**Background**

Home builders and plumbers need an in-wall mixing valve for a shower. It is piped in before the wall is closed, and a trim plate and handle are fitted after tiling. One handle sets both flow and temperature. A toilet flushed elsewhere in the house must not scald the person in the shower. We are a tapware maker working in brass and small plastic parts.

**Goals**

- Deliver 20 litres a minute of mixed water at 4 bar.
- Hold the mix within 2 °C when either supply loses half its pressure.
- Let the installer limit the hottest water to 49 °C or less, with supplies at 60 and 10 °C.
- Serve ten showers a day for 20 years.
- Allow each supply to be shut off, and every wearing part changed, from the front with the tiles in place.
- Keep plaster and tile adhesive off the valve until the trim goes on.

**Constraints**

- Volume: 50,000 a year. Factory cost aim: 35 US dollars.
- Pipes: hot and cold inlets, a shower outlet and a tub outlet that may go unused. All are 1/2 NPT male and also accept soldered 1/2 inch copper tube.
- Existing trim: plate with a 48 mm hole, cap with an M36 x 1 thread, handle for a 10 mm square stem. Whatever shows in front of the plate is brushed gold.
- Opening in the tiles: at most 135 mm square.
- Size: at most 185 mm across the pipe connections, closures included, and 127 mm (5 in) from the back to the stem's tip.
- Mass: at most 1.8 kg, since the pipes carry it.
- Pressure: 1 to 5.5 bar in service, 34 bar proof.
- Handle: withstands 5 N m against the end of each movement.
- Assembly is by hand, without glue or welding. Work outside our trade is bought in.

# The design

**What the wall and the water ask for**

Three loads size the valve. The first is the 34 bar proof pressure. The second is the thrust it puts on whatever closes the front opening. The third is 5 N m from a hand that keeps pushing at a stop. The flow target of 20 l/min is 333 cm³/s, and every passage has to share the pressure available for it.

The brief's disturbance is a loss of pressure, not a change of supply temperature. A pressure balancer answers that with one sliding spool. A thermostat would also correct drifting supply temperatures, but the brief does not ask for that and the cost aim leaves no room for it.

**One cup for the mixing parts and the balancer**

I put the mixing parts and the balancer in one cartridge, dropped into a cup that faces the room. A balancer bored into the body would need a second opening reachable from the front.

The balancer's casing is 34 mm long and 20 mm high. Stood along the cup's axis, it would add 14 mm to a valve already 115 mm deep and break the 127 mm limit. It therefore lies across the cup, under the mixing section.

The trim plate's 48 mm hole settles the cartridge diameter. A 35 mm cartridge needs a 35.2 mm bore. With the cup wall and a visible sleeve, the neck comes to 46 mm. A 40 mm cartridge with the same walls would come to 51 mm and not pass the plate. This costs flow, as the check shows.

**Four ports and two crossing waterways**

The inlets lie opposite each other, and so do the outlets, all with their axes 16 mm above the back. The outlets share one straight tube. The supply ducts cross above it, 10 x 8 mm inside. The tube's roof is flattened where they cross, which leaves 3.5 mm of metal between the tube and the ducts.

The body is gravity die cast in brass CC754S round sand cores. A forging would need these passages drilled and plugged, and each plug is a possible leak inside a wall. The casting asks for one parting through the port axes, draft, walls near 4 mm, and stock on threads and seats.

The thinnest pressure wall is at a port's end, where the thread root stands over the solder socket. There 0.9 mm remains at a mean radius of 8.45 mm, so the hoop stress is 3.4 x 8.45 / 0.9 = 32 MPa. I allow 60 MPa.

**Shutting off each supply**

Separate stop valves in the pipes would widen the assembly and lie outside the tile opening. I build a stop into each inlet barrel, 42 mm from the centre. Water rises through an 8 mm seat, and a screwdriver turns a washer down on it in 6.4 turns. The spindle enters its bonnet from inside. Its 12.4 mm piston cannot pass the M8 thread, so pressure cannot blow it out. Bonnets and spindles are turned from CW617N bar.

**Two ceramic discs for flow and temperature**

Twenty years at ten showers a day is 73,000 uses. Sliding rubber seals would wear, so two lapped alumina discs meter the water. Ceramics are outside our trade and are bought.

The lever tilts 25 degrees. Its arm is 11.8 mm long, so the upper disc slides 11.8 x sin 25° = 5 mm. Open and centred, it uncovers 14.4 mm² of each inlet slot. At the target flow the water passes there at 333 / 28.8 = 11.6 m/s, which takes at least 0.67 bar.

Swinging the lever 55 degrees each way turns the disc. One slot opens as the other closes, and the lesser slot is shut at about 48 degrees. An EPDM gasket, squeezed from 4 to 3.3 mm, presses the discs together. Their friction holds the setting, with no spring.

A red acetal ring on the lever holder sets the hot limit. It has 72 teeth, so each tooth moved takes 5 degrees off the hot travel.

**A spool that answers a flushed toilet**

Each supply runs along a neck of the spool and leaves through six 3.2 mm holes, half covered by an end land. Each side's downstream pressure acts on its own end of the spool. If cold pressure drops, the spool moves toward the cold end, throttling hot and opening cold. The stroke is 1.8 mm each way, and the land needs 1.6 mm to cut its holes off from the supply.

Spool and sleeve are both ground 303 stainless with 0.03 mm play. An acetal spool in a steel sleeve would grow about 0.04 mm more than its bore between 10 and 60 °C, and jam.

**Carrying the clamp load past the moving parts**

At proof, the thrust on the cup's bore is 3.4 x π/4 x 35.2² = 3.3 kN. A brass nut, M38 x 1.5 below and M36 x 1 above for the trim, holds it. The clamp load's path is nut, housing wall, bottom plate, four pillars of the balancer casing and cup floor. The spool and discs stay out of it. At the housing's windows about 139 mm² remains, so the stress is 24 MPa.

Two off-centre pegs carry the handle's torque into the floor and let the cartridge in one way round only.

**Where the money goes**

Brass stays where a leak would reach the wall, at the pipe threads and on the visible surface. The cartridge's structure is moulded, since at 50,000 a year the tools pay and snaps replace screws:

- PPS-GF40 for the bottom plate, balancer casing and lever holder
- PA6-GF30 for the housing and lever
- acetal for the disc carrier, limit ring and stem clip

These shapes ask for even walls, 0.6 degree draft and slides for cross holes. O-rings, washers, screws, pivot pin and the cap for the tub outlet are standard purchases.

The plaster guard is ABS, 121 x 117 mm with walls about 2 to 2.5 mm thick. It stands on four posts screwed to ears on the body. Its 30.5 mm holes admit a socket for the stops.

The guard alone would leave those two holes open and the sleeve, nut and stem bare to plaster. An ABS hood 1.8 mm thick therefore closes it, at the cost of one more mould. The hood lies on the guard's rim, and four hooks reach through the stop holes and catch 0.5 mm under the guard's deck. They slope both ways, so it pushes on and pulls off by hand.

The visible sleeve is turned brass, brushed and gold coated.

**Putting it together**

1. Fit the stops to the body.
2. Put the spool in its sleeve, add the O-rings and close the two casing halves over them.
3. Lay the gasket and fixed disc in the bottom plate.
4. Pin the lever in its holder, add clip, housing and limit ring, then the carrier and moving disc, greased.
5. Snap on the bottom plate, then the balancer.
6. Drop the cartridge in, torque the nut to 10 to 12 N m, cap the tub outlet and leak test.
7. Screw on the sleeve and the guard, and push on the hood.

**Check against the brief**

- **Flow, 20 l/min at 4 bar:** missed. I estimate 18 l/min, good to about 10 per cent, and about 11 at full hot. The 35 mm cartridge is the cause. Before release, the disc slots and the balancer's holes and ports must be widened to cut the valve's resistance by about a third, as the estimate may be 10 per cent high and (16.2 / 20)² = 0.66, and a first sample must be measured to reach 20 and to shut tight. That takes sealing land from the discs, and the spool's stroke must grow with its holes. The model still has the narrower slots, holes and ports and the shorter stroke.
- **Mix within 2 °C:** to be tested. Nothing senses temperature, so a change in a supply's temperature passes through.
- **Hot limit of 49 °C:** to be tested. Eight teeth should give about 46 °C.
- **Life:** to be tested.
- **Front service:** met. With the trim off, cartridge and stops come out through the opening in the tiles.
- **Plaster protection:** met. The guard covers the body, and the hood covers the stop holes, sleeve, nut and stem until the trim goes on.
- **Ports and trim:** met. The 46 mm neck passes the 48 mm hole, and the stem and threads match. A socket in each port, 16 mm wide and 12.7 mm deep, takes 1/2 inch copper tube. The fitting instructions must have guard, cartridge and stops taken out before soldering.
- **Tile opening:** met, 121 x 117 mm.
- **Width:** met, 156 mm across the inlets and 166.5 mm across the outlets with the cap on.
- **Depth:** met, 115 mm at the highest point of the lever's swing. The hood stands 119 mm from the back until the trim goes on.
- **Mass:** estimated at 1.61 kg with the hood, to be weighed.
- **Proof pressure:** stress met at 32 MPa in the body; sealing to be tested. Tightening to 12 N m gives about 12 / (0.2 x 0.038) = 1.6 kN, less than the proof thrust, so the cartridge may lift a few hundredths of a millimetre. The port O-rings are squeezed 0.35 mm and should follow.
- **Service pressure, 1 to 5.5 bar:** at 5.5 bar the thrust is 0.55 x π/4 x 35.2² = 0.54 kN, so the nut's 1.6 kN keeps the cartridge down. Balancing at 1 bar is to be tested.
- **5 N m at the handle:** to be tested. The open end of the holder's slot is the weak place, at an estimated 85 to 100 MPa.
- **Finish:** met. The sleeve is brushed and gold coated, and the trim's cap hides the chromed nut.
- **Assembly:** met, with threads, snaps and O-rings and nothing glued or welded. The ground steel spool and sleeve and the rubber gasket are outside our trade, and must be ordered to our drawings.
- **Cost:** not costed. Casting one body, moulding the cartridge and buying standard parts serve it, but parts and labour have yet to be priced against the 35 dollar aim.

Two more weak spots stay open. The casting has little margin against shrinkage voids in the cup wall, so first castings are sectioned and every body is leak tested. If voids show, the feeding of the mould or the wall must change. There are no check valves, so a standing pressure difference seeps across the spool, by estimate up to 55 ml a minute for each bar, with water at 60 °C and the spool lying on its bore. A check valve must be added to each inlet, or the buyer asked to fit one in each supply pipe.

design.py (build123d, millimetres) builds the pieces and their assembly, and ends with product, the parts list, where each made piece names the folder of its shop programs. Its other words: bodies: what moves as one, the first standing still; joins: how the copies of a body hold; joints: a tree, each at 0 in the pose drawn; holds_by: the pair that keeps a setting, or hand, or load; stops: copies that meet at the end of a range; loops: pins that close a linkage; order: each copy with the way it comes from, and how far; show: about six seconds of the product at work; stands: false if it is held, hung or bolted down; mounted: what a wall, door or bench holds; along: threaded on before the wire is fixed; yearly: how many are made in a year; spec: the ratings, loads, sizes and flows of such a product. Part 1 of 2:

FILE: design.py
"""In-wall shower mixing valve with a pressure-balancing ceramic cartridge and two service stops."""
from functools import cache
from math import copysign, cos, radians, sin, tan

from build123d import *


DRAFT, CAST_DRAFT, CUP_DRAFT = 0.6, 2, 1  # degrees
CAST_STOCK, BLEND, ROOT_R, BREAK = 1.2, 1.5, 0.5, 0.3
THREAD_DEPTH = 0.7  # chamfers and reliefs of the 1 mm threads
CORD, GLAND, GROOVE = 1.5, 1.2, 2  # O-rings: the cord, and the depth and width of its groove
FINE_CORD, FINE_GLAND, FINE_GROOVE = 1, 0.8, 1.3  # those on the spool sleeve

# Body. Heights count from its back.
BARREL_D, BARREL_FROM, BARREL_TO, PORT_TO, PORT_BORE = 32, 27, 60, 78, 14
NPT_D, NPT_PITCH, NPT_LENGTH = 21.34, 25.4 / 14, 14  # 1/2 NPT; cut with its taper, drawn straight
NPT_TAPER, NPT_DEPTH, NPT_GAUGE = 1 / 16, 0.8, 10  # depth in pitches; the crests reach the full diameter 10 from the end
SWEAT_D, SWEAT_DEPTH, BARREL_EDGE = 16, 12.7, 0.6  # each port is also a solder socket for 1/2 copper tube (ASME B16.18)
SCREW_X, SCREW_Y, SCREW_D = 27.5, 28, 4
TUBE_D, COLLAR_T, WALL, PORT_BORE_TO = 24, 4, 4, 53.5  # outlet tube and cast walls
CUP_D, CUP_CAST_D, CUP_BORE, FLOOR_Z, CUP_TOP = 41.5, 46.5, 35.2, 32, 85  # for a 35 mm cartridge
CUP_THREAD, CUP_MINOR, CUP_PITCH, CUP_THREAD_Z = 38, 36.4, 1.5, 76
DUCT_W, DUCT_H, DUCT_Z, DUCT_FROM = 10, 8, 24, 2.2
FEED_X, FEED_D, FEED_CORED, MIXED_Y, MIXED_D = 7, 6.5, 4.5, -12, 10  # holes in the cup's floor
PEG_R, PEG_ANGLE, PEG_HOLE = 13.8, 60, 4.5  # both on one side, they take the cartridge one way round only
STOP_X, BOSS_D, BOSS_TOP, SEAT_Z, SEAT_D, RECESS_D, RECESS_H = 42, 26, 38, 19, 8, 18.6, 2.3  # service stops
EAR_D, EAR_W, EAR_TOP, SCREW_L, SCREW_Z = 11, 7, 22, 40, 41.5
AXIS_Z = BARREL_D / 2
SCREWS = [(i * SCREW_X, j * SCREW_Y) for i in (1, -1) for j in (1, -1)]
STOP_PLACES, FEED_PLACES = [(STOP_X, 0), (-STOP_X, 0)], [(FEED_X, 0), (-FEED_X, 0)]
PEG_PLACES = [(i * PEG_R * cos(radians(PEG_ANGLE)), PEG_R * sin(radians(PEG_ANGLE))) for i in (1, -1)]

# Plaster guard
GUARD_W, GUARD_L, GUARD_R, GUARD_WALL, GUARD_STEP = 121, 117, 7, 2.5, 0.5
DECK_Z, STEP_Z, GUARD_TOP, CHANNEL_W, NOTCH_D = 47, 50, 62, 5.5, 32.6
DECK_T, CHANNEL_Y, CHANNEL_WALL, SLEEVE_HOLE, STOP_HOLE = 1.8, 38, 1.6, 47, 30.5
POST_D, POST_BORE, WELL_D = 8.5, 4.5, 8.6

# Hood that closes the guard until the trim goes on
HOOD_T, HOOD_D, HOOD_TOP, HOOD_LIP = 1.8, 52, 119, 3
HOOK_W, HOOK_T, HOOK_GRIP, HOOK_PLAY = 8, 1.6, 0.5, 0.2

# Sleeve and cartridge nut
SLEEVE_D, SLEEVE_TOP, SLEEVE_ROUND = 46, 88, 0.8
SLEEVE_Z, SLEEVE_BORE, SLEEVE_THREAD, SLEEVE_THREAD_TOP = 47, 42, 43, 56
TRIM_THREAD, TRIM_PITCH, HEX_Z, NUT_TOP, NUT_AF, NUT_CORNERS = 36, 1, 91.5, 96, 32, 34.8
NUT_BORE, NUT_STEP_Z, NUT_RELIEF = 28, 84.5, 1.5

# Stem and its clip
STEM, STEM_TOP = 10, 114.5
CLIP_W, CLIP_FOOT_W, CLIP_WAIST_Z, CLIP_TOP, RIB_PITCH = 8.2, 7.4, 101, 109.5, 1.2
LUG_W, LUG_Z, LUG_CREASE_Z, LUG_TOP = 4.4, 99, 102.5, 107.5
CLIP_Z, CLIP_T, CLIP_SEAT_Y, CLIP_ROOM, STEM_CORE_Y, STEM_R = 95, 1, -3.4, 0.4, 0.6, 2

# Pressure balancer. Supply enters the inner gallery of each half and leaves by the outer one.
CASING_D, CASING_END, CASING_HALF_H, CASING_GAP = 19, 17, 10, 0.1
PILLAR_R, PILLAR_ANGLES = (13.4, 17.45), (24, 48)
RISER_X, PAD_D, PAD_BORE, FUNNEL_H, PORT_RING, FACE_GLAND, FACE_GROOVE = 10, 13.6, 6.6, 2.2, 8, 1.15, 1.85
CATCH_W, CATCH_OUT, CATCH_H = 4.4, 0.7, 2.5
LINER_RINGS, LINER_HALF, LINER_PLAY = [(1.65, 13), (8.25, 12)], 13.5, 0.2  # the spool sleeve; place and bore of its O-rings
SUPPLY_GALLERY, OUTLET_GALLERY, GALLERY_D = (2.9, 7), (9.4, LINER_HALF), 9.4
SUPPLY_X, METER_X, METER_D, METER_HOLES = 5.3, 11.1, 3.2, 6
SPOOL_BORE, SPOOL_PLAY, SPOOL_NECK, SPOOL_HALF, SPOOL_LAND, STROKE, SENSE_W = 8, 0.03, 4, 13.1, 2.1, 1.8, 1.2
SPOOL_D = SPOOL_BORE - SPOOL_PLAY
INNER_BORE, OUTER_BORE = (ring + 0.1 + 2 * FINE_GLAND for _, ring in LINER_RINGS)
LINER_GROOVES = [*[(x - FINE_GROOVE / 2, x + FINE_GROOVE / 2, ring + 0.1) for x, ring in LINER_RINGS],
                 (*SUPPLY_GALLERY, GALLERY_D), (*OUTLET_GALLERY, GALLERY_D)]  # from, to, root

# Cartridge. The heights of housing, holder, carrier and discs are held to 0.05.
CARTRIDGE_D, PLATE_D, PLATE_H, FLANGE_H, PLATE_DECK, PLATE_RING = 35, 32.8, 8.5, 1.5, 4.7, 32.5
PEG_D, PEG_IN, LEG_T, STRAP_W, STRAP_T, STRAP_L, EYE_W, EYE_H = 4.75, 3.5, 2, 7.8, 1.5, 12.5, CATCH_W + 0.6, CATCH_H + 0.4
BARB_W, BARB_H, BARB_Z, BARB_OUT, WINDOW_W, WINDOW_H = 5, 2, 6.1, 0.55, 5.4, 2.5
TAB_W, SLIT_WIDTHS, SLIT_H, SPLINE_H = 9, (2, 3), 11, 3
GASKET_H, GASKET_WALL, POCKET_H, DISC_GAP, LIP_T, LIP_H = 4, 1.6, 3, 0.3, 0.8, 1.8  # 60 Shore A; squeezed a sixth, it presses the discs together
GASKET_ROOM, HIGH_LIPS_W = 0.5, 7  # between the gasket and its groove's outer wall; the width over which the channels' lips keep their full height
INLET_R, INLET_ANGLE, INLET_D, RISER_ANGLE, RISER_Z, RETURN_Y, RETURN_D = 9.3, 62, 6, 20, 1.5, -4, 11
FIXED_D, FIXED_H, MOVING_D, MOVING_H, OUTLET_D, PORT_DEEP = 31, 3.2, 26, 4.5, 10, 2.1
SLOT_R, SLOT_ANGLE, SLOT_LAND, CHAMBER_D, TAIL_D, TAIL_L = (6.5, 9.5), 65, 1.2, 10.6, 7.6, 6
KEY_W, KEY_DEEP, KEY_H, KEY_PLAY, KEY_ANGLES = 4, 2, 2.5, 0.05, (90, 215, 330)  # uneven, so that a disc fits one way only
CARRIER_H, CARRIER_RING, GUIDE_W, GUIDE_L, GUIDE_H, GUIDE_R, GUIDE_PLAY = 3.5, 17, 10.2, 14, 3, 1.5, 0.15
HOLDER_D, HOLDER_H, NECK_D, CORE_OUT_R, THRUST_R, STOP_RIB_R, STOP_HALF = 31, 4, 23, 8.2, 12.8, 13.2, 10
HOUSING_BORE, HOUSING_NECK, HOUSING_ROOF, NECK_TOP = 31.7, 27.4, 2.5, 84
RING_D, RING_Z, RING_H, RING_PLAY, TEETH, TOOTH_H, HOLDER_TOP = 27.2, 87.4, 2.6, 0.15, 72, 0.6, 91
FINGER_HALF, HOT_STOP, GRIP_ANGLE, BEAD_W, BEAD_GRIP = 18, 30, 25, 5.8, 0.2  # the first three in degrees
GRIP_R, GRIP_T, GRIP_Z, GRIP_TOP, HEAD_W, HEAD_L, HEAD_H = 7.8, 1.6, 91.4, 95.7, 4, 2.8, 1.3
PIVOT_Z, PIN_D, PIN_L, PIN_HOLE = 84.5, 4, 22, 4.05  # the housing's neck shuts the pin in
ARM, ARM_W, TIP_D, HUB_R, TILT, SWING = 11.8, 5, 5, 4.5, 25, 55
TRAVEL = ARM * sin(radians(TILT))

# The stack in the cup, from its floor up
BALANCER_Z = FLOOR_Z + CASING_HALF_H
PLATE_Z = BALANCER_Z + CASING_HALF_H
HOUSING_Z = PLATE_Z + FLANGE_H + GROOVE
FIXED_Z = PLATE_Z + PLATE_H + DISC_GAP
MOVING_Z = FIXED_Z + FIXED_H
CARRIER_Z = MOVING_Z + MOVING_H
HOLDER_Z = CARRIER_Z + CARRIER_H
NUT_Z = HOLDER_Z + HOLDER_H + HOUSING_ROOF
WINDOW_SILL = PLATE_Z + BARB_Z - HOUSING_Z - 0.3
SLEEVE_H, SLEEVE_THREAD_L = SLEEVE_TOP - SLEEVE_Z, SLEEVE_THREAD_TOP + 1 - SLEEVE_Z
NUT_H, NUT_STEP, NUT_FLATS = NUT_TOP - NUT_Z, NUT_STEP_Z - NUT_Z, HEX_Z - NUT_Z

# Service stops and outlet cap
BONNET_THREAD, BONNET_Z, BONNET_TOP, BONNET_AF, BONNET_BORE, BONNET_RING = 18, 27, 48, 21, 12.5, 16
SPINDLE_THREAD, STOP_PITCH, SPINDLE_RING, PISTON_H, PISTON_GROOVE_Z, SPINDLE_H, STUD_D = 8, 1, 10, 10, 7, 29.5, 4
WASHER_D, WASHER_T, STOP_LIFT, SEAT_SQUEEZE, DRIVER_SLOT, LEAD_IN = 12, 2.5, 6, 0.4, 1.5, 0.5
CAP_AF, CAP_L, CAP_THREAD_L, CAP_DEPTH, CAP_CORE, CAP_ON = 27, 22, 13.5, 17, 18.3, 11.5  # standard 1/2 NPT pipe cap, two turns past hand tight
CAP_Y = PORT_TO - CAP_ON
SPINDLE_Z, PISTON_D, BONNET_ROOT = SEAT_Z + STOP_LIFT + WASHER_T, BONNET_BORE - 0.1, RECESS_D - 2 * GLAND
BONNET_H, BONNET_SEAT, BACK_SEAT = BONNET_TOP - BONNET_Z, BOSS_TOP - BONNET_Z, SPINDLE_Z + PISTON_H - BONNET_Z

# Planes of the sections that are revolved about a port's axis or the spool's
PORT_PLANES = [Plane((0, 0, AXIS_Z), x_dir=(cos(radians(a)), sin(radians(a)), 0), z_dir=(0, 0, 1)) for a in (0, 90, 180, 270)]
ALONG_X = Plane((0, 0, 0), x_dir=(0, 1, 0), z_dir=(0, 0, -1))
STANDING = (Align.CENTER, Align.CENTER, Align.MIN)

# Revolved profiles, as (radius, height)
PORT_OUTSIDE = [(NPT_D / 2 - 1.2, PORT_TO), (NPT_D / 2, PORT_TO - 1.2), (NPT_D / 2, BARREL_TO), (BARREL_D / 2 - BARREL_EDGE, BARREL_TO), (BARREL_D / 2 + 1, BARREL_TO - BARREL_EDGE - 1)]
CUP_OUTSIDE = [(CUP_D / 2 - BREAK, CUP_TOP), (CUP_D / 2, CUP_TOP - BREAK), (CUP_D / 2, SLEEVE_THREAD_TOP), (SLEEVE_THREAD / 2, SLEEVE_THREAD_TOP - 0.75)]
CUP_INSIDE = [(CUP_MINOR / 2, CUP_THREAD_Z - 3), (CUP_BORE / 2, CUP_THREAD_Z - 5), (CUP_BORE / 2, FLOOR_Z)]
NUT_HEAD = [(NUT_CORNERS / 2 - BREAK, NUT_H), (NUT_CORNERS / 2, NUT_H - BREAK), (NUT_CORNERS / 2, NUT_FLATS), (TRIM_THREAD / 2, NUT_FLATS - 0.6)]
BONNET_INSIDE = [(BONNET_BORE / 2 + LEAD_IN, 0), (BONNET_BORE / 2, 1.1), (BONNET_BORE / 2, BACK_SEAT)]
CASING_SEAT = [(INNER_BORE / 2 + 0.45, CASING_GAP), (INNER_BORE / 2, 0.9), (INNER_BORE / 2, SUPPLY_GALLERY[0]), (INNER_BORE / 2 - 0.05, SUPPLY_GALLERY[1]),
               (OUTER_BORE / 2, 7.7), (OUTER_BORE / 2, OUTLET_GALLERY[0]), (OUTER_BORE / 2 - 0.05, LINER_HALF + 0.05)]  # stepped, so that no O-ring rubs over a port
SPOOL_ROOM = [(SPOOL_BORE / 2 + 0.3, LINER_HALF + 0.05), (SPOOL_BORE / 2 + 0.3, SPOOL_HALF + STROKE), (0, SPOOL_HALF + STROKE)]  # its end stops the spool
LINER_OUTSIDE = [((OUTER_BORE - LINER_PLAY) / 2, OUTLET_GALLERY[0]), ((OUTER_BORE - LINER_PLAY) / 2, SUPPLY_GALLERY[1]),
                 ((INNER_BORE - LINER_PLAY) / 2, SUPPLY_GALLERY[0])]
STEM_CORE = [(0, 3.5), (1.2, 3.8), (2, 5), (2.3, STEM_TOP - PIVOT_Z), (0, STEM_TOP - PIVOT_Z)]
STUD_BARB = [(STUD_D / 2 - 0.3, -WASHER_T - 1.8), (STUD_D / 2 + 0.6, -WASHER_T - 0.4)]


def lean(height, angle=DRAFT):
    return height * tan(radians(angle))


def upright(x, y=0):
    return Plane((x, y, 0), x_dir=(1, 0, 0), z_dir=(0, -1, 0))


def revolved(points, plane=Plane.XZ, mode=Mode.ADD, rounds=()):
    """Revolves a section of (radius, height) points; rounds lists (index of a point, fillet radius)."""
    with BuildSketch(plane) as section:
        Polygon(*points, align=None)
        for index, radius in rounds:
            fillet(section.vertices().sort_by_distance((*points[index], 0))[0], radius)
    return revolve(section.sketch, Axis(plane.origin, plane.y_dir), mode=mode)


def drafted(outline, height, mode=Mode.ADD, angle=DRAFT, radius=0):
    """Extrudes a private sketch along or against its normal, narrowing by the draft; radius rounds the far end."""
    for face in outline.sketch_local.faces():
        solid = Solid.extrude(face, (0, 0, height))
        solid = solid.draft(solid.faces().sort_by(Axis.Z)[1:-1], Plane.XY, copysign(angle, height))
        if radius:
            solid = solid.fillet(radius, solid.edges().group_by(Axis.Z)[-1 if height > 0 else 0])
        add(outline.workplanes[0] * solid, mode=mode)


def sector(inner, outer, start, end):
    with BuildSketch(mode=Mode.PRIVATE) as shape:
        Polygon((0, 0), *[Vector(2 * outer, 0).rotate(Axis.Z, start + (end - start) * k / 4) for k in range(5)], align=None)
        Circle(outer, mode=Mode.INTERSECT)
        Circle(inner, mode=Mode.SUBTRACT)
    return shape.sketch


@cache
def make_casting_outside():
    """The body's cast skin, with stock on the ports, the cup, the stop bosses and the ears."""
    r, tube, end, face = BARREL_D / 2, TUBE_D / 2, PORT_TO + CAST_STOCK, BARREL_TO + CAST_STOCK
    nipple = [(r, face - 0.3), (tube, face), (tube, end - 0.2), (0, end + 0.5)]
    with BuildPart() as outlets:
        half = [(tube, BARREL_TO - COLLAR_T - 1), (r, BARREL_TO - COLLAR_T), *nipple]
        revolved([*half, *[(radius, -y) for radius, y in half[::-1]]], PORT_PLANES[0], rounds=[(0, 2), (3, BLEND), (-1, 2), (-4, BLEND)])
    with BuildPart() as barrel:
        revolved([(0, BARREL_FROM - 1), (r, BARREL_FROM), *nipple], PORT_PLANES[3], rounds=[(1, 2), (3, BLEND)])
    with BuildPart() as casting:
        add([outlets.part, barrel.part])
        split(bisect_by=Plane.XY.offset(AXIS_Z))

        def blend():
            fillet(casting.edges(Select.NEW).filter_by(lambda e: e.bounding_box().max.Z > AXIS_Z + 1), BLEND)

        top = BOSS_TOP + CAST_STOCK
        revolved([(0, AXIS_Z), (BOSS_D / 2, AXIS_Z), (BOSS_D / 2 - lean(top - AXIS_Z, CAST_DRAFT), top), (0, top)], upright(STOP_X))
        blend()
        with BuildSketch(Plane.YZ.offset(tube + 2)):  # roof of the duct
            with Locations((0, AXIS_Z)):
                Trapezoid(DUCT_W + 2 * WALL + 1, DUCT_Z + DUCT_H / 2 + WALL - 1 - AXIS_Z, 90 - CAST_DRAFT, align=(Align.CENTER, Align.MIN))
            fillet(vertices().group_by(Axis.Y)[-1], 7)
        extrude(amount=BARREL_FROM + 1 - tube)
        mirror(about=Plane.YZ)
        top = CUP_TOP + CAST_STOCK
        revolved([(0, AXIS_Z), (CUP_CAST_D / 2, AXIS_Z), (CUP_CAST_D / 2 - lean(top - AXIS_Z, CUP_DRAFT), top), (0, top)])
        blend()
        add([part.split(Plane.XY.offset(AXIS_Z), Keep.BOTTOM) for part in (outlets.part, barrel.part, barrel.part.mirror(Plane.YZ))])
        with BuildSketch(Plane.XY.offset(AXIS_Z), mode=Mode.PRIVATE) as ears:  # two bars for the guard's screws
            with GridLocations(0, 2 * SCREW_Y + 1, 1, 2):
                Rectangle(2 * SCREW_X, EAR_W)
            with Locations(SCREWS):
                Circle(EAR_D / 2)
            fillet(vertices().filter_by(lambda v: abs(v.X) < SCREW_X), 3)
        drafted(ears, EAR_TOP + CAST_STOCK - AXIS_Z, angle=CAST_DRAFT)
    return casting.part


@cache
def make_waterways():
    """The cored passages: inlet chambers, ducts, and the outlet tube that passes under them."""
    reach = BARREL_TO - WALL
    with BuildPart() as outlet:
        with Locations((0, 0, DUCT_Z)):
            Cylinder(CUP_CAST_D / 2 - WALL - 0.5, DUCT_H)
            Box(CUP_CAST_D, DUCT_W + 2 * WALL - 1, BARREL_D, mode=Mode.SUBTRACT)
        fillet(edges(), 2)
        with BuildPart():
            with Locations((0, 0, AXIS_Z)):
                Cylinder(TUBE_D / 2 - WALL, 2 * reach, rotation=(90, 0, 0))
                fillet(edges().filter_by(GeomType.CIRCLE), 2)
                with BuildSketch(Plane.YZ):
                    with Locations((0, AXIS_Z + 0.5)):
                        RectangleRounded(DUCT_W + 2 * WALL - 0.5, BARREL_D, 4, align=(Align.CENTER, Align.MIN))
            extrude(amount=TUBE_D, both=True, mode=Mode.SUBTRACT)
    with BuildPart() as supply:
        r = BARREL_D / 2 - WALL
        revolved([(0, BARREL_FROM + WALL - 1), (r, BARREL_FROM + WALL), (r, reach), (0, reach + 1)], PORT_PLANES[3], rounds=[(1, 3), (2, 3)])
        split(bisect_by=Plane.XY.offset(SEAT_Z - WALL), keep=Keep.BOTTOM)
        fillet(faces().sort_by(Axis.Z)[-1].edges(), 2)
        with BuildSketch(Plane.YZ.offset(DUCT_FROM)):
            with Locations((0, DUCT_Z)):
                RectangleRounded(DUCT_W, DUCT_H, 3)
        extrude(amount=STOP_X - DUCT_FROM)
        fillet(faces().sort_by(Axis.X)[0].edges(), 2)
        with Locations((FEED_X, 0, DUCT_Z)):
            Cylinder(FEED_CORED / 2, FLOOR_Z + 3 - DUCT_Z, align=STANDING)
        mirror(about=Plane.YZ)
    return [*outlet.solids(), *supply.solids()]

def make_body():
    with BuildPart() as body:
        add(make_casting_outside())
        add(make_waterways(), mode=Mode.SUBTRACT)
        bore, socket, stop, far = PORT_BORE / 2, SWEAT_D / 2, PORT_TO - SWEAT_DEPTH, PORT_TO + 5
        for plane in PORT_PLANES:  # 1/2 NPT male
            revolved([(0, PORT_BORE_TO), (bore, PORT_BORE_TO), (bore, stop), (socket, stop), (socket, PORT_TO), *PORT_OUTSIDE, (BARREL_D / 2 + 1, far), (0, far)],
                     plane, Mode.SUBTRACT)
        r, relief, thread = CUP_D / 2, SLEEVE_Z + GROOVE, CUP_THREAD / 2
        revolved([(0, FLOOR_Z), *CUP_INSIDE[::-1], (CUP_MINOR / 2, CUP_THREAD_Z), (thread, CUP_THREAD_Z), (thread, CUP_TOP), *CUP_OUTSIDE,
                  (SLEEVE_THREAD / 2, relief), (r, relief), (r, SLEEVE_Z), (r + 4, SLEEVE_Z), (r + 4, CUP_TOP + 5), (0, CUP_TOP + 5)], mode=Mode.SUBTRACT)
        with Locations([(x, y, FLOOR_Z) for x, y in FEED_PLACES]):
            Hole(FEED_D / 2, FLOOR_Z - DUCT_Z)
        with Locations([(x, y, FLOOR_Z) for x, y in PEG_PLACES]):
            Hole(PEG_HOLE / 2, FLOOR_Z - DUCT_Z - 2)
        with Locations((0, MIXED_Y, FLOOR_Z)):
            Hole(MIXED_D / 2, FLOOR_Z - DUCT_Z)
        with Locations([(x, y, BOSS_TOP) for x, y in STOP_PLACES]):
            Cylinder(BOSS_D / 2 + 1, 3, align=STANDING, mode=Mode.SUBTRACT)
            CounterSinkHole(RECESS_D / 2, RECESS_D / 2 + LEAD_IN, RECESS_H, 90)
            Hole(BONNET_THREAD / 2, BOSS_TOP - BONNET_Z + 2)
            Hole((BONNET_THREAD - STOP_PITCH) / 2, BOSS_TOP - SEAT_Z)
            Hole(SEAT_D / 2, BOSS_TOP - SEAT_Z + WALL + 2)
        with Locations([(x, y, EAR_TOP) for x, y in SCREWS]):
            Cylinder(EAR_D / 2 + 0.5, 3, align=STANDING, mode=Mode.SUBTRACT)
            Hole(SCREW_D / 2, EAR_TOP - AXIS_Z + 1)
    return body.part


def guard_outline(z, inset):
    with BuildSketch(Plane.XY.offset(z), mode=Mode.PRIVATE) as shape:
        RectangleRounded(GUARD_W - 2 * inset, GUARD_L - 2 * inset, GUARD_R - inset)
    return shape

def make_guard():
    """Its origin is the body's."""
    skirt, deck_top, mouth = DECK_Z - AXIS_Z, DECK_Z + DECK_T, CHANNEL_W + lean(DECK_Z - AXIS_Z)
    with BuildPart() as guard:
        drafted(guard_outline(STEP_Z, 0), AXIS_Z - STEP_Z)
        drafted(guard_outline(STEP_Z, 0), GUARD_STEP, angle=45)
        drafted(guard_outline(STEP_Z + GUARD_STEP, GUARD_STEP), GUARD_TOP - STEP_Z - GUARD_STEP)
        drafted(guard_outline(GUARD_TOP, GUARD_WALL), deck_top - GUARD_TOP, Mode.SUBTRACT, radius=ROOT_R)
        with BuildSketch(Plane.XY.offset(AXIS_Z), mode=Mode.PRIVATE) as channels:
            with GridLocations(2 * SCREW_X, GUARD_L, 2, 2):
                Rectangle(mouth, GUARD_L - 2 * CHANNEL_Y)
        drafted(channels, skirt, Mode.SUBTRACT)
        lips = edges().filter_by(lambda e: abs(e.center().Y) > GUARD_L / 2 - 1 and abs(abs(e.center().X) - SCREW_X) < CHANNEL_W and e.length > skirt - 1)
        fillet(lips.filter_by(Axis.Z, tolerance=2), 0.6)
        with BuildSketch(Plane.XY.offset(AXIS_Z), mode=Mode.PRIVATE) as hollow:
            add(guard_outline(0, GUARD_WALL - 0.2).sketch)
            with GridLocations(2 * SCREW_X, GUARD_L, 2, 2):
                RectangleRounded(mouth + 2 * CHANNEL_WALL, GUARD_L - 2 * (CHANNEL_Y - CHANNEL_WALL), CHANNEL_WALL, mode=Mode.SUBTRACT)
        drafted(hollow, skirt, Mode.SUBTRACT)
        with BuildSketch(Plane.XY.offset(DECK_Z), mode=Mode.PRIVATE) as ties:  # from each post to its channel
            with GridLocations(2 * SCREW_X, SCREW_Y + CHANNEL_Y + 2, 2, 2):
                Rectangle(CHANNEL_WALL, CHANNEL_Y - SCREW_Y - 3.5)
        drafted(ties, EAR_TOP + 3 - DECK_Z)
        post, bore, well, slope = POST_D / 2, POST_BORE / 2, WELL_D / 2, lean(SCREW_Z - EAR_TOP)
        for x, y in SCREWS:  # posts with a well for the screw's head
            revolved([(0, EAR_TOP), (post, EAR_TOP), (post + slope, SCREW_Z - 4), (well + 1.6, SCREW_Z - 1.5), (well + 1.7, DECK_Z), (0, DECK_Z)], upright(x, y))
            revolved([(0, EAR_TOP), (bore + slope, EAR_TOP), (bore, SCREW_Z), (well, SCREW_Z), (well + lean(deck_top - SCREW_Z), deck_top), (0, deck_top)],
                     upright(x, y), Mode.SUBTRACT)
        with BuildSketch(Plane.XY.offset(DECK_Z)):
            Circle(SLEEVE_HOLE / 2)
            with Locations(STOP_PLACES):
                Circle(STOP_HOLE / 2)
        extrude(amount=DECK_T, mode=Mode.SUBTRACT)
        with Locations((0, 0, AXIS_Z)):  # arches over the four ports
            Cylinder(NOTCH_D / 2, GUARD_L + 2, rotation=(90, 0, 0), mode=Mode.SUBTRACT)
            Cylinder(NOTCH_D / 2, GUARD_W + 2, rotation=(0, 90, 0), mode=Mode.SUBTRACT)
    return guard.part


def make_hood():
    """Its origin is the body's. It lies on the guard's rim, and leaves the lever room to swing."""
    r, bore, roof = HOOD_D / 2, HOOD_D / 2 - HOOD_T, HOOD_TOP - HOOD_T
    out, crest, tip, root = STOP_HOLE / 2 - HOOK_PLAY, STOP_HOLE / 2 + HOOK_GRIP, DECK_Z - 3, GUARD_TOP + 1
    catch, slope = DECK_Z + 0.1, lean(root - DECK_Z)
    with BuildPart() as hood:
        drafted(guard_outline(GUARD_TOP, GUARD_STEP + 0.2), HOOD_T)
        drafted(guard_outline(GUARD_TOP, GUARD_WALL + 0.2), -HOOD_LIP)  # a lip inside the guard's rim
        drafted(guard_outline(GUARD_TOP - HOOD_LIP, GUARD_WALL + 0.2 + HOOK_T), HOOD_LIP, Mode.SUBTRACT)
        revolved([(0, GUARD_TOP), (r, GUARD_TOP), (r - lean(HOOD_TOP - GUARD_TOP), HOOD_TOP), (0, HOOD_TOP)], rounds=[(2, 3)])
        revolved([(0, GUARD_TOP), (bore, GUARD_TOP), (bore - lean(roof - GUARD_TOP), roof), (0, roof)], mode=Mode.SUBTRACT, rounds=[(2, 1.2)])
        for x, y in STOP_PLACES:  # two hooks through each stop hole, sloped both ways
            with BuildPart():
                revolved([(out - HOOK_T, tip), (out - 0.4, tip), (crest, catch + out - crest), (out, catch), (out + slope, root), (out - HOOK_T - slope, root)], upright(x, y))
                with Locations((x, y, 0)):
                    Box(HOOK_W, GUARD_L, HOOD_TOP, align=STANDING, mode=Mode.INTERSECT)
    return hood.part


def make_sleeve():
    r, bore, thread = SLEEVE_D / 2, SLEEVE_BORE / 2, SLEEVE_THREAD / 2
    with BuildPart() as sleeve:
        revolved([(thread, 0), (r - BREAK, 0), (r, BREAK), (r, SLEEVE_H), (bore, SLEEVE_H), (bore, SLEEVE_THREAD_L), (thread, SLEEVE_THREAD_L)], rounds=[(3, SLEEVE_ROUND)])
    return sleeve.part


def make_nut():
    """The lower thread goes into the cup; the upper one takes the cap of the trim."""
    big, small, bore, relief = CUP_THREAD / 2, TRIM_THREAD / 2, NUT_BORE / 2, NUT_STEP + NUT_RELIEF
    with BuildPart() as nut:
        revolved([*NUT_HEAD, (small, relief), (small - THREAD_DEPTH, relief), (small - THREAD_DEPTH, NUT_STEP), (big - 1, NUT_STEP), (big, NUT_STEP - 1), (big, 1), (big - 1, 0),
                  (bore + BREAK, 0), (bore, BREAK), (bore, NUT_H - BREAK), (bore + BREAK, NUT_H)])
        with BuildSketch(Plane.XY.offset(NUT_FLATS)):
            Circle(big)
            RegularPolygon(NUT_AF / 2, 6, major_radius=False, rotation=30, mode=Mode.SUBTRACT)
        extrude(amount=NUT_H - NUT_FLATS, mode=Mode.SUBTRACT)
    return nut.part


def make_casing_bore():
    """The room in one half of the balancer. A notch leads the downstream pressure to the spool's end, and damps it."""
    with BuildPart() as bore:
        revolved([(0, CASING_GAP), *CASING_SEAT, *SPOOL_ROOM], ALONG_X)
        with Locations((LINER_HALF - 1, 0, 0)):
            Box(SPOOL_HALF + STROKE - LINER_HALF + 1, GALLERY_D + 2 * SENSE_W, SENSE_W, align=(Align.MIN, Align.CENTER, Align.CENTER))
    return bore.part


def make_casing():
    """One half of the balancer's casing, about the spool's axis. It slips over the sleeve's O-rings, and the cup's floor lines it up with the other."""
    r, seat = CASING_D / 2, PORT_RING / 2 + 0.1
    with BuildPart() as casing:
        revolved([(0, CASING_GAP), (r, CASING_GAP), (r, LINER_HALF + 0.8), (4.5, CASING_END - 0.3), (0, CASING_END)], ALONG_X)
        with BuildSketch(mode=Mode.PRIVATE) as pillars:  # carry the nut's load past the spool to the cup's floor
            add(sector(*PILLAR_R, *PILLAR_ANGLES))
            mirror(about=Plane.XZ)
        for way, x, edge in ((1, RISER_X, OUTLET_GALLERY[0] - 0.1), (-1, FEED_X, SUPPLY_GALLERY[1] + 0.2)):
            drafted(pillars, way * CASING_HALF_H)
            face = Plane.XY.offset(way * CASING_HALF_H)
            with BuildSketch(mode=Mode.PRIVATE) as pad:
                with Locations((x, 0)):
                    Circle(PAD_D / 2)
            drafted(pad, way * CASING_HALF_H)
            with BuildSketch(face):  # the O-ring is stretched into this groove, and stays in it
                with Locations((x, 0)):
                    Circle(seat + FACE_GROOVE)
                    Circle(seat, mode=Mode.SUBTRACT)
            extrude(amount=-way * FACE_GLAND, mode=Mode.SUBTRACT)
            with BuildPart(mode=Mode.SUBTRACT):  # the port is round at its mouth, and narrows to its gallery
                with BuildSketch(face, mode=Mode.PRIVATE) as port:
                    with Locations((x, 0)):
                        Circle(PAD_BORE / 2)
                drafted(port, -way * 5)
                with BuildSketch(Plane.XZ):
                    section = [(x + way * seat, 0), (x - way * seat, 0), (edge, FUNNEL_H), (edge + way * lean(5 - FUNNEL_H), 5), (x + way * seat, 5)]
                    Polygon(*[(u, way * (CASING_HALF_H - deep)) for u, deep in section], align=None)
                extrude(amount=PAD_BORE, both=True, mode=Mode.INTERSECT)
        with BuildSketch(Plane.YZ.offset(CASING_GAP)):  # catches for the straps of the bottom plate
            Polygon((r - 1, 0), (r + CATCH_OUT, 0), (r + CATCH_OUT, 0.6), (r - 0.5, CATCH_H), (r - 1, CATCH_H), align=None)
            mirror(about=Plane.YZ)
        extrude(amount=CATCH_W / 2 - CASING_GAP)
        add(make_casing_bore(), mode=Mode.SUBTRACT)
    return casing.part


def make_spool_sleeve():
    with BuildPart() as sleeve:
        revolved([(0, 0), (0, LINER_HALF), (GALLERY_D / 2, LINER_HALF), *LINER_OUTSIDE, (LINER_OUTSIDE[-1][0], 0)])
        for start, end, root in LINER_GROOVES:
            with BuildSketch(Plane.XY.offset(start)):
                Circle(INNER_BORE)
                Circle(root / 2, mode=Mode.SUBTRACT)
            extrude(amount=end - start, mode=Mode.SUBTRACT)
        with Locations((0, 0, SUPPLY_X), (0, 0, METER_X)):
            with PolarLocations(0, METER_HOLES // 2, angular_range=180):
                Cylinder(METER_D / 2, INNER_BORE, rotation=(0, 90, 0), mode=Mode.SUBTRACT)
        mirror(about=Plane.XY)
        Hole(SPOOL_BORE / 2)
    return sleeve.part


def make_spool():
    """Each end land half covers the outlet holes, and throttles the side whose pressure is higher."""
    r, neck = SPOOL_D / 2, SPOOL_NECK / 2
    with BuildPart() as spool:
        revolved([(0, 0), (r, 0), (r, SPOOL_LAND), (neck, SPOOL_LAND), (neck, METER_X), (r, METER_X), (r, SPOOL_HALF - BREAK), (r - BREAK, SPOOL_HALF), (0, SPOOL_HALF)])
        mirror(about=Plane.XY)
    return spool.part


def ports(grow, outlet=True, angle=INLET_ANGLE):
    """The two inlet channels and the return hole between bottom plate and fixed disc."""
    with BuildSketch(mode=Mode.PRIVATE) as shape:
        SlotArc(Edge.make_circle(INLET_R, start_angle=0, end_angle=angle), INLET_D + 2 * grow)
        mirror(about=Plane.YZ)
        if outlet:
            with Locations(Location((0, RETURN_Y), -90)):
                Circle(RETURN_D / 2 + grow)
    return shape.sketch


def gasket_outline(play=0.0, room=0.0):
    """A wall round each port, blended where the three merge; with play inside and room outside, its groove."""
    with BuildSketch(mode=Mode.PRIVATE) as shape:
        add(ports(GASKET_WALL + 0.9 + 2 * room))
        offset(amount=-0.9 - room)
        add(ports(-play), mode=Mode.SUBTRACT)
    return shape.sketch


def keys(diameter, play=0.0):
    """Three lugs at the rim of a disc, or with play the notches that take them."""
    with BuildSketch(mode=Mode.PRIVATE) as shape:
        with Locations([Rotation(0, 0, angle) * Pos(diameter / 2, 0) for angle in KEY_ANGLES]):
            Rectangle(2 * (KEY_DEEP + play), KEY_W + 2 * play)
        Circle(diameter / 2 + 2 * play - 0.05, mode=Mode.INTERSECT)
    return shape.sketch


def slits(z, reach, play=0.0):
    """The slits beside the housing's two snap tabs, or less play the plate's splines in them. They carry the torque on the stops, and fit one way only."""
    with BuildSketch(Plane.XY.offset(z), mode=Mode.PRIVATE) as shape:
        for way, width in zip((1, -1), SLIT_WIDTHS):
            with Locations([(side * (TAB_W + width) / 2, way * HOUSING_BORE / 2) for side in (1, -1)]):
                Rectangle(width - 2 * play, 6)
        Circle(reach, mode=Mode.INTERSECT)
    return shape


def make_risers():
    """The slots that lead from the balancer's ports up into the channels."""
    with BuildPart() as risers:
        with BuildSketch(Plane.XY.offset(RISER_Z)):
            add(ports(-0.2 - LIP_T, outlet=False, angle=RISER_ANGLE))
        extrude(amount=PLATE_H - POCKET_H - RISER_Z)
    return risers.solids()


def make_bottom_plate():
    """The housing stands on its flange with its whole wall; the O-ring lies under the flange, above the balancer's pillars."""
    r, band, core = CARTRIDGE_D / 2, PLATE_D / 2, HOUSING_BORE / 2 - 0.1
    seat, under, floor = HOUSING_Z - PLATE_Z, PLATE_H - PLATE_DECK, PLATE_Z - FLOOR_Z
    with BuildPart() as plate:
        revolved([(0, 0), (band, 0), (band, GROOVE), (r, GROOVE), (r, seat), (core, seat), (core - lean(PLATE_H - seat), PLATE_H), (0, PLATE_H)])
        with BuildSketch(mode=Mode.PRIVATE) as hollow:  # leaves a pad for each O-ring of the balancer
            Circle(PILLAR_R[0])
            with GridLocations(2 * RISER_X, 0, 2, 1):
                Circle(PAD_D / 2 - 0.3, mode=Mode.SUBTRACT)
            with Locations(PEG_PLACES):
                Circle(PEG_D / 2 + 0.3, mode=Mode.SUBTRACT)
            fillet(vertices().filter_by(lambda v: abs(v.Y) > 1), 0.8)
        drafted(hollow, under, Mode.SUBTRACT)
        with BuildSketch(mode=Mode.PRIVATE) as leg:  # joins the two locating pegs
            add(sector(PEG_R, PEG_R + LEG_T, PEG_ANGLE + 3, 177 - PEG_ANGLE))
        drafted(leg, 0.5 - floor)
        for x, y in PEG_PLACES:
            tip = PEG_D / 2 - lean(floor + PEG_IN)
            revolved([(0, 0), (PEG_D / 2, 0), (tip, 0.6 - floor - PEG_IN), (tip - 0.6, -floor - PEG_IN), (0, -floor - PEG_IN)], upright(x, y))
        with BuildSketch(Plane.XY.offset(under), mode=Mode.PRIVATE) as straps:  # snap over the balancer's catches
            with GridLocations(0, CASING_D + STRAP_T, 1, 2):
                Rectangle(STRAP_W, STRAP_T)
        drafted(straps, -under - STRAP_L)
        with Locations((0, 0, -CASING_HALF_H - 0.1)):
            Box(EYE_W, CARTRIDGE_D, EYE_H, align=STANDING, mode=Mode.SUBTRACT)
        with BuildPart():  # two barbs for the housing
            revolved([(core - 0.5, BARB_Z), (core + BARB_OUT, BARB_Z), (core + BARB_OUT, BARB_Z + 0.3), (core - 0.1, BARB_Z + BARB_H), (core - 0.5, BARB_Z + BARB_H)])
            Box(BARB_W, CARTRIDGE_D, PLATE_H, align=STANDING, mode=Mode.INTERSECT)
        add(extrude(slits(seat, r - 0.1, 0.1).sketch, SPLINE_H, mode=Mode.PRIVATE))
        with BuildSketch(Plane.XY.offset(PLATE_H)):
            add(keys(FIXED_D))
        extrude(amount=KEY_H)
        with BuildSketch(Plane.XY.offset(PLATE_H)):  # groove that holds the gasket on both sides, and the channels within its lips
            add(gasket_outline(0.2, GASKET_ROOM))
            add(ports(-0.2 - LIP_T, outlet=False))
        extrude(amount=-POCKET_H, mode=Mode.SUBTRACT)
        with BuildSketch(Plane.XY.offset(PLATE_H)):  # room for the gasket to bulge; round the return and between hot and cold, full lips back its webs
            add(ports(0, outlet=False))
            Rectangle(HIGH_LIPS_W, FIXED_D, mode=Mode.SUBTRACT)
        extrude(amount=LIP_H - POCKET_H, mode=Mode.SUBTRACT)
        add(make_risers(), mode=Mode.SUBTRACT)
        with GridLocations(2 * RISER_X, 0, 2, 1):
            Hole(PAD_BORE / 2, under)
        hole = RETURN_D / 2 - 0.2 - LIP_T
        revolved([(0, 0), (hole + lean(PLATE_H), 0), (hole, PLATE_H), (0, PLATE_H)], upright(0, RETURN_Y), Mode.SUBTRACT)
    return plate.part


def make_port_gasket():
    with BuildPart() as gasket:
        with BuildSketch():
            add(gasket_outline())
        extrude(amount=GASKET_H)
        fillet(faces().sort_by(Axis.Z)[-1].edges(), 0.6)
    return gasket.part

def make_fixed_disc():
    """Hot comes in at +x and cold at -x; mixed water leaves through the middle."""
    with BuildPart() as disc:
        with BuildSketch():
            Circle(FIXED_D / 2)
            add(keys(FIXED_D, KEY_PLAY), mode=Mode.SUBTRACT)
            with Locations((0, RETURN_Y)):
                Circle(RETURN_D / 2 - 0.4, mode=Mode.SUBTRACT)
        extrude(amount=FIXED_H)
        with BuildSketch(Plane.XY.offset(FIXED_H)):  # metering slots and outlet in the lapped face
            add(sector(*SLOT_R, 90 - SLOT_ANGLE, 90 + SLOT_ANGLE))
            Rectangle(SLOT_LAND, FIXED_D, mode=Mode.SUBTRACT)
            fillet(vertices().filter_by(lambda v: abs(v.X) > SLOT_LAND), 1.2)
            Circle(OUTLET_D / 2)
        extrude(amount=-PORT_DEEP, mode=Mode.SUBTRACT)
        with BuildSketch():
            add(ports(-0.05, outlet=False))
        extrude(amount=PORT_DEEP, mode=Mode.SUBTRACT)
    return disc.part


def make_moving_disc():
    with BuildPart() as disc:
        with BuildSketch(mode=Mode.PRIVATE) as chamber:  # its head meters the inlets, and its tail stays over the outlet
            with Locations((0, TRAVEL / 2)):
                Circle(CHAMBER_D / 2)
            with Locations((0, TRAVEL / 2 - TAIL_L)):
                Circle(TAIL_D / 2)
            make_hull()
        with BuildSketch():
            Circle(MOVING_D / 2)
            add(chamber.sketch, mode=Mode.SUBTRACT)
        extrude(amount=MOVING_H)
        with BuildSketch(Plane.XY.offset(MOVING_H)):
            add(keys(MOVING_D, KEY_PLAY))
        extrude(amount=-KEY_H - 0.2, mode=Mode.SUBTRACT)
    return disc.part


def make_carrier():
    r, ring = MOVING_D / 2, (CARRIER_RING + CORD) / 2
    with BuildPart() as carrier:
        revolved([(0, 0), (ring - GROOVE / 2, 0), (ring - GROOVE / 2, GLAND), (ring + GROOVE / 2, GLAND), (ring + GROOVE / 2, 0), (r, 0), (r - lean(CARRIER_H), CARRIER_H), (0, CARRIER_H)])
        with BuildSketch():
            add(keys(MOVING_D))
        extrude(amount=-KEY_H)
        with BuildSketch(Plane.XY.offset(CARRIER_H)):
            RectangleRounded(GUIDE_W, GUIDE_L, GUIDE_R)
        extrude(amount=GUIDE_H)
        with BuildSketch(Plane.XY.offset(CARRIER_H + GUIDE_H), mode=Mode.PRIVATE) as shape:  # socket for the lever's tip, and a core-out
            with Locations((0, TRAVEL / 2)):
                Rectangle(ARM_W + 1, TIP_D + GUIDE_PLAY)
            with Locations((0, -3.6)):
                RectangleRounded(ARM_W + 1, 3, 0.8)
        drafted(shape, -GUIDE_H - 2, Mode.SUBTRACT)
    return carrier.part


def teeth(radius):
    """The serration that indexes the limit ring; its steep flanks don't ride over each other."""
    with BuildSketch(mode=Mode.PRIVATE) as shape:
        Polygon(*[Vector(radius - TOOTH_H * deep, 0).rotate(Axis.Z, (k + share) * 360 / TEETH)
                  for k in range(TEETH) for share, deep in ((-0.17, 0), (0.17, 0), (0.33, 1), (0.67, 1))], align=None)
    return shape.sketch

def make_holder():
    r, neck = HOLDER_D / 2, NECK_D / 2
    pivot, shoulder, top, guide = PIVOT_Z - HOLDER_Z, RING_Z - HOLDER_Z, HOLDER_TOP - HOLDER_Z, GUIDE_H + 0.2
    front = STEM / 2 / cos(radians(TILT))
    with BuildPart() as holder:
        revolved([(0, 0), (r, 0), (r - lean(HOLDER_H), HOLDER_H - 0.2), (THRUST_R, HOLDER_H), (neck + lean(shoulder - HOLDER_H), HOLDER_H), (neck, shoulder), (0, shoulder)],
                 rounds=[(2, ROOT_R), (4, ROOT_R)])  # the flange bears on a narrow land at the neck
        with BuildSketch(Plane.XY.offset(shoulder), mode=Mode.PRIVATE) as crown:
            add(teeth(neck - 0.02))
        drafted(crown, top - shoulder)
        with BuildPart():  # two beads, ramped both ways, that keep the limit ring on
            root, crest = neck - TOOTH_H - 0.1, shoulder + RING_H + 2 * BEAD_GRIP
            revolved([(root, crest - 0.8), (neck - TOOTH_H + RING_PLAY + BEAD_GRIP, crest), (root, top)])
            Box(HOLDER_D, BEAD_W, top, align=STANDING, mode=Mode.INTERSECT)
        with BuildSketch(Plane.XY.offset(HOLDER_H)):  # track of the housing's stop rib
            add(sector(STOP_RIB_R - 0.3, r + 1, 90 - SWING - STOP_HALF, 90 + SWING + STOP_HALF))
        extrude(amount=-3, mode=Mode.SUBTRACT)
        with BuildSketch(mode=Mode.PRIVATE) as track:  # guides the carrier and turns it
            RectangleRounded(GUIDE_W + GUIDE_PLAY, GUIDE_L + TRAVEL + 0.8, GUIDE_R)
        drafted(track, guide, Mode.SUBTRACT)
        # The lever's slot; its two ends are the stops for shut and open, and the open one has round corners
        for z, y0, y1, play in ((guide, -front - 0.2, 7.5, 0.4), (pivot, -front, HUB_R + 0.2, 0.2), (top, -front - lean(top - pivot, TILT), STEM / 2, 0.4)):
            with BuildSketch(Plane.XY.offset(z)):
                with Locations((0, (y0 + y1) / 2)):
                    Rectangle(STEM + play, y1 - y0)
                fillet(vertices().group_by(Axis.Y)[0], STEM_R)
        loft(ruled=True, mode=Mode.SUBTRACT)
        with BuildSketch(mode=Mode.PRIVATE) as lower:  # core-outs all round the slot
            with PolarLocations(CORE_OUT_R, 2):
                SlotOverall(8, 2.6, rotation=90)
        drafted(lower, pivot - PIN_D / 2 - 1.3, Mode.SUBTRACT)
        with BuildSketch(mode=Mode.PRIVATE) as ahead:
            with Locations((0, -CORE_OUT_R - 0.4)):
                SlotOverall(7.5, 2.3)
        drafted(ahead, pivot - 1.5, Mode.SUBTRACT)
        with BuildSketch(Plane.XY.offset(top), mode=Mode.PRIVATE) as upper:
            with PolarLocations(CORE_OUT_R, 2):
                SlotOverall(8, 2.6, rotation=90)
        drafted(upper, pivot + PIN_D / 2 + 1.3 - top, Mode.SUBTRACT)
        with BuildSketch(Plane.XY.offset(top), mode=Mode.PRIVATE) as back:
            with Locations((2, CORE_OUT_R), (-2, CORE_OUT_R)):
                Circle(1.4)
        drafted(back, pivot - 4 - top, Mode.SUBTRACT)
        with Locations((0, 0, pivot)):
            Cylinder(PIN_HOLE / 2, HOLDER_D, rotation=(0, 90, 0), mode=Mode.SUBTRACT)
    return holder.part


def make_housing():
    r, bore, neck = CARTRIDGE_D / 2, HOUSING_BORE / 2, HOUSING_NECK / 2
    roof, top = NUT_Z - HOUSING_Z, NECK_TOP - HOUSING_Z
    under, journal = roof - HOUSING_ROOF, NECK_D / 2 + 0.15
    with BuildPart() as housing:
        revolved([(bore, 0), (r, 0), (r - lean(roof), roof), (neck, roof), (neck - lean(top - roof), top), (journal, top), (journal + lean(top - under), under),
                  (bore - lean(under), under)], rounds=[(2, ROOT_R), (3, BREAK), (6, ROOT_R), (7, ROOT_R)])
        with BuildSketch(Plane.XY.offset(under)):  # rib that stops the holder both ways
            add(sector(STOP_RIB_R, bore + 0.5, 90 - STOP_HALF, 90 + STOP_HALF))
        extrude(amount=-2.7)
        with BuildSketch(Plane.XY.offset(top), mode=Mode.PRIVATE) as stops:  # hot stops for the limit ring's two fingers
            with PolarLocations(0, 2, -SWING - FINGER_HALF):
                add(sector(journal + 0.05, neck - 0.15, -HOT_STOP, 0))
        drafted(stops, RING_Z - NECK_TOP - 0.2)
        drafted(slits(0, r + 0.5), SLIT_H, Mode.SUBTRACT)
        with Locations((0, 0, WINDOW_SILL)):  # windows for the barbs
            Box(WINDOW_W, CARTRIDGE_D + 2, WINDOW_H, align=STANDING, mode=Mode.SUBTRACT)
    return housing.part


def make_limit_ring():
    """Pulled off by its two grips and set back, it takes 5 degrees a tooth off the hot travel. The grips reach in toward the stem, clear of the nut."""
    inner, r, top = NECK_D / 2 + 0.2, RING_D / 2, GRIP_TOP - RING_Z
    with BuildPart() as ring:
        with BuildSketch():
            Circle(r)
            add(teeth(NECK_D / 2 + RING_PLAY), mode=Mode.SUBTRACT)
            Rectangle(2 * inner, GRIP_T + 0.7, rotation=GRIP_ANGLE, mode=Mode.SUBTRACT)
        extrude(amount=RING_H)
        for z, height, angle, half in ((0, NECK_TOP + 0.2 - RING_Z, 0, FINGER_HALF), (RING_H, top - RING_H, GRIP_ANGLE, 10)):  # fingers below, posts above
            with BuildSketch(Plane.XY.offset(z), mode=Mode.PRIVATE) as shape:
                with PolarLocations(0, 2, angle):
                    add(sector(inner + 0.1, r, -half, half))
            drafted(shape, height)
        for length, width, height in ((r - 1 - GRIP_R, GRIP_T, GRIP_TOP - GRIP_Z), (HEAD_L, HEAD_W, HEAD_H)):  # a blade with a lipped head on each post
            with BuildSketch(Plane.XY.offset(top)):
                with PolarLocations(GRIP_R + length / 2, 2, GRIP_ANGLE):
                    Rectangle(length, width)
            extrude(amount=-height)
    return ring.part


def make_lever():
    """Its origin is the pivot."""
    h, top, stop = STEM / 2, STEM_TOP - PIVOT_Z, HOLDER_TOP - PIVOT_Z
    low, high, lug, crease, lug_top = (z - PIVOT_Z for z in (CLIP_Z - CLIP_ROOM, CLIP_TOP + CLIP_ROOM, LUG_Z, LUG_CREASE_Z, LUG_TOP))
    face = CLIP_SEAT_Y - CLIP_T - 0.1
    with BuildPart() as lever:
        with BuildSketch(Plane.YZ, mode=Mode.PRIVATE) as shape:
            Polygon((HUB_R, 0), (h, stop), (h, top), (-h, top), (-h, high), (CLIP_SEAT_Y, high), (CLIP_SEAT_Y, low), (-h, low), (-h, stop), (-HUB_R, 0), align=None)
            Circle(HUB_R)
        drafted(shape, h)
        chamfer(faces().sort_by(Axis.X)[-1].edges().sort_by(Axis.Z)[-1], 0.5)
        with BuildSketch(Plane.XY.offset(-h)):  # below the clip, the front edges clear the corners of the holder's slot
            with Locations((h, -h)):
                RegularPolygon(STEM_R - 0.4, 4)
        extrude(amount=low + h, mode=Mode.SUBTRACT)
        with BuildSketch(Plane.YZ):  # arm and tip
            Polygon((-1.6, -ARM), (1.6, -ARM), (1.6, 2.6 - ARM), (3, -2.5), (-3, -2.5), (-1.6, 2.6 - ARM), align=None)
            with Locations((0, -ARM)):
                Circle(TIP_D / 2)
        extrude(amount=ARM_W / 2)
        with BuildSketch(Plane.YZ):  # ramped lug with a barb at each end; the clip is hooked on one and pressed over the other
            Polygon((CLIP_SEAT_Y + 0.5, lug), (CLIP_SEAT_Y + 0.5, lug_top), (face, lug_top), (face, lug_top + 0.35), (face - 0.35, lug_top - 0.1), (-h, crease),
                    (face - 0.4, lug + 0.1), (face, lug - 0.35), (face, lug), align=None)
        extrude(amount=LUG_W / 2)
        mirror(about=Plane.YZ)
        revolved(STEM_CORE, upright(0, STEM_CORE_Y), Mode.SUBTRACT)  # cored from its end, the stem stays a closed section in torsion
        Cylinder(PIN_HOLE / 2, STEM, rotation=(0, 90, 0), mode=Mode.SUBTRACT)
    return lever.part


def make_stem_clip():
    """Its back lies on y = 0."""
    with BuildPart() as clip:
        with BuildSketch(Plane.XZ):
            Rectangle(CLIP_FOOT_W, CLIP_TOP - CLIP_Z, align=(Align.CENTER, Align.MIN))
            with Locations((0, CLIP_WAIST_Z - CLIP_Z)):
                Rectangle(CLIP_W, CLIP_TOP - CLIP_WAIST_Z, align=(Align.CENTER, Align.MIN))
            with Locations((0, LUG_Z - CLIP_Z - 0.02)):
                Rectangle(LUG_W + 0.1, LUG_TOP - LUG_Z + 0.04, align=(Align.CENTER, Align.MIN), mode=Mode.SUBTRACT)
        extrude(amount=CLIP_T)
        with BuildSketch(Plane.YZ):  # ribs that grip the handle's socket
            with Locations([(-CLIP_T, 0.7 + RIB_PITCH * k) for k in range(3)]):
                Ellipse(0.7, 0.5)
        extrude(amount=CLIP_FOOT_W / 2, both=True)
    return clip.part


def corner_chamfer(across_flats, face, way):
    """The 30 degree chamfer on a hexagon's corners, from the face toward way."""
    return [(across_flats / 2 - 0.2, face), (across_flats / 2 + 2.4, face + way * 1.5)]


def hexagon_blank(across_flats, length):
    """Hexagon bar from z = 0 with both ends chamfered."""
    with BuildPart() as blank:
        with BuildSketch():
            RegularPolygon(across_flats / 2, 6, major_radius=False)
        extrude(amount=length)
        revolved([(0, 0), *corner_chamfer(across_flats, 0, 1), *corner_chamfer(across_flats, length, -1)[::-1], (0, length)], mode=Mode.INTERSECT)
    return blank.part


def make_bonnet():
    r, groove, thread = BONNET_THREAD / 2, BONNET_SEAT - GROOVE, SPINDLE_THREAD / 2
    with BuildPart() as bonnet:
        with Locations((0, 0, BONNET_SEAT)):
            add(hexagon_blank(BONNET_AF, BONNET_H - BONNET_SEAT))
        revolved([(0, 0), (r - THREAD_DEPTH, 0), (r, THREAD_DEPTH), (r, groove), (BONNET_ROOT / 2, groove), (BONNET_ROOT / 2, BONNET_SEAT), (0, BONNET_SEAT)])
        revolved([(0, 0), *BONNET_INSIDE, (thread, BACK_SEAT), (thread, BONNET_H), (0, BONNET_H)], mode=Mode.SUBTRACT)
    return bonnet.part


def make_spindle():
    """Its origin is the face that carries the washer."""
    r, root, stud, thread = PISTON_D / 2, BONNET_BORE / 2 - GLAND, STUD_D / 2, SPINDLE_THREAD / 2
    low, high, relief, neck = PISTON_GROOVE_Z, PISTON_GROOVE_Z + GROOVE, PISTON_H + GROOVE, thread - THREAD_DEPTH
    with BuildPart() as spindle:
        revolved([(0, STUD_BARB[0][1]), *STUD_BARB, (STUD_BARB[1][0], -WASHER_T), (stud, -WASHER_T), (stud, 0), (r, 0), (r, low), (root, low), (root, high), (r, high),
                  (r, PISTON_H), (neck, PISTON_H), (neck, relief), (thread, relief), (thread, SPINDLE_H - THREAD_DEPTH), (neck, SPINDLE_H), (0, SPINDLE_H)])
        with Locations((0, 0, SPINDLE_H)):
            Box(SPINDLE_THREAD + 1, DRIVER_SLOT, 2 * DRIVER_SLOT, mode=Mode.SUBTRACT)
    return spindle.part


def make_cap():
    """Its mouth is at z = 0. The taper of its thread seals and locks it, with PTFE tape; drawn straight and bare"""
    with BuildPart() as cap:
        add(hexagon_blank(CAP_AF, CAP_L))
        Cylinder(NPT_D / 2, CAP_THREAD_L, align=STANDING, mode=Mode.SUBTRACT)
        Cylinder(CAP_CORE / 2, CAP_DEPTH, align=STANDING, mode=Mode.SUBTRACT)
    return cap.part


def make_washer(diameter, bore, thickness):
    with BuildPart() as washer:
        Cylinder(diameter / 2, thickness, align=STANDING)
        Hole(bore / 2)
    return washer.part


def make_o_ring(bore, cord=CORD):
    with BuildPart() as ring:
        Torus((bore + cord) / 2, cord / 2)
    return ring.part


def make_pin():
    with BuildPart() as pin:
        Cylinder(PIN_D / 2, PIN_L, align=STANDING)
        chamfer(edges().filter_by(GeomType.CIRCLE), 0.3)
    return pin.part
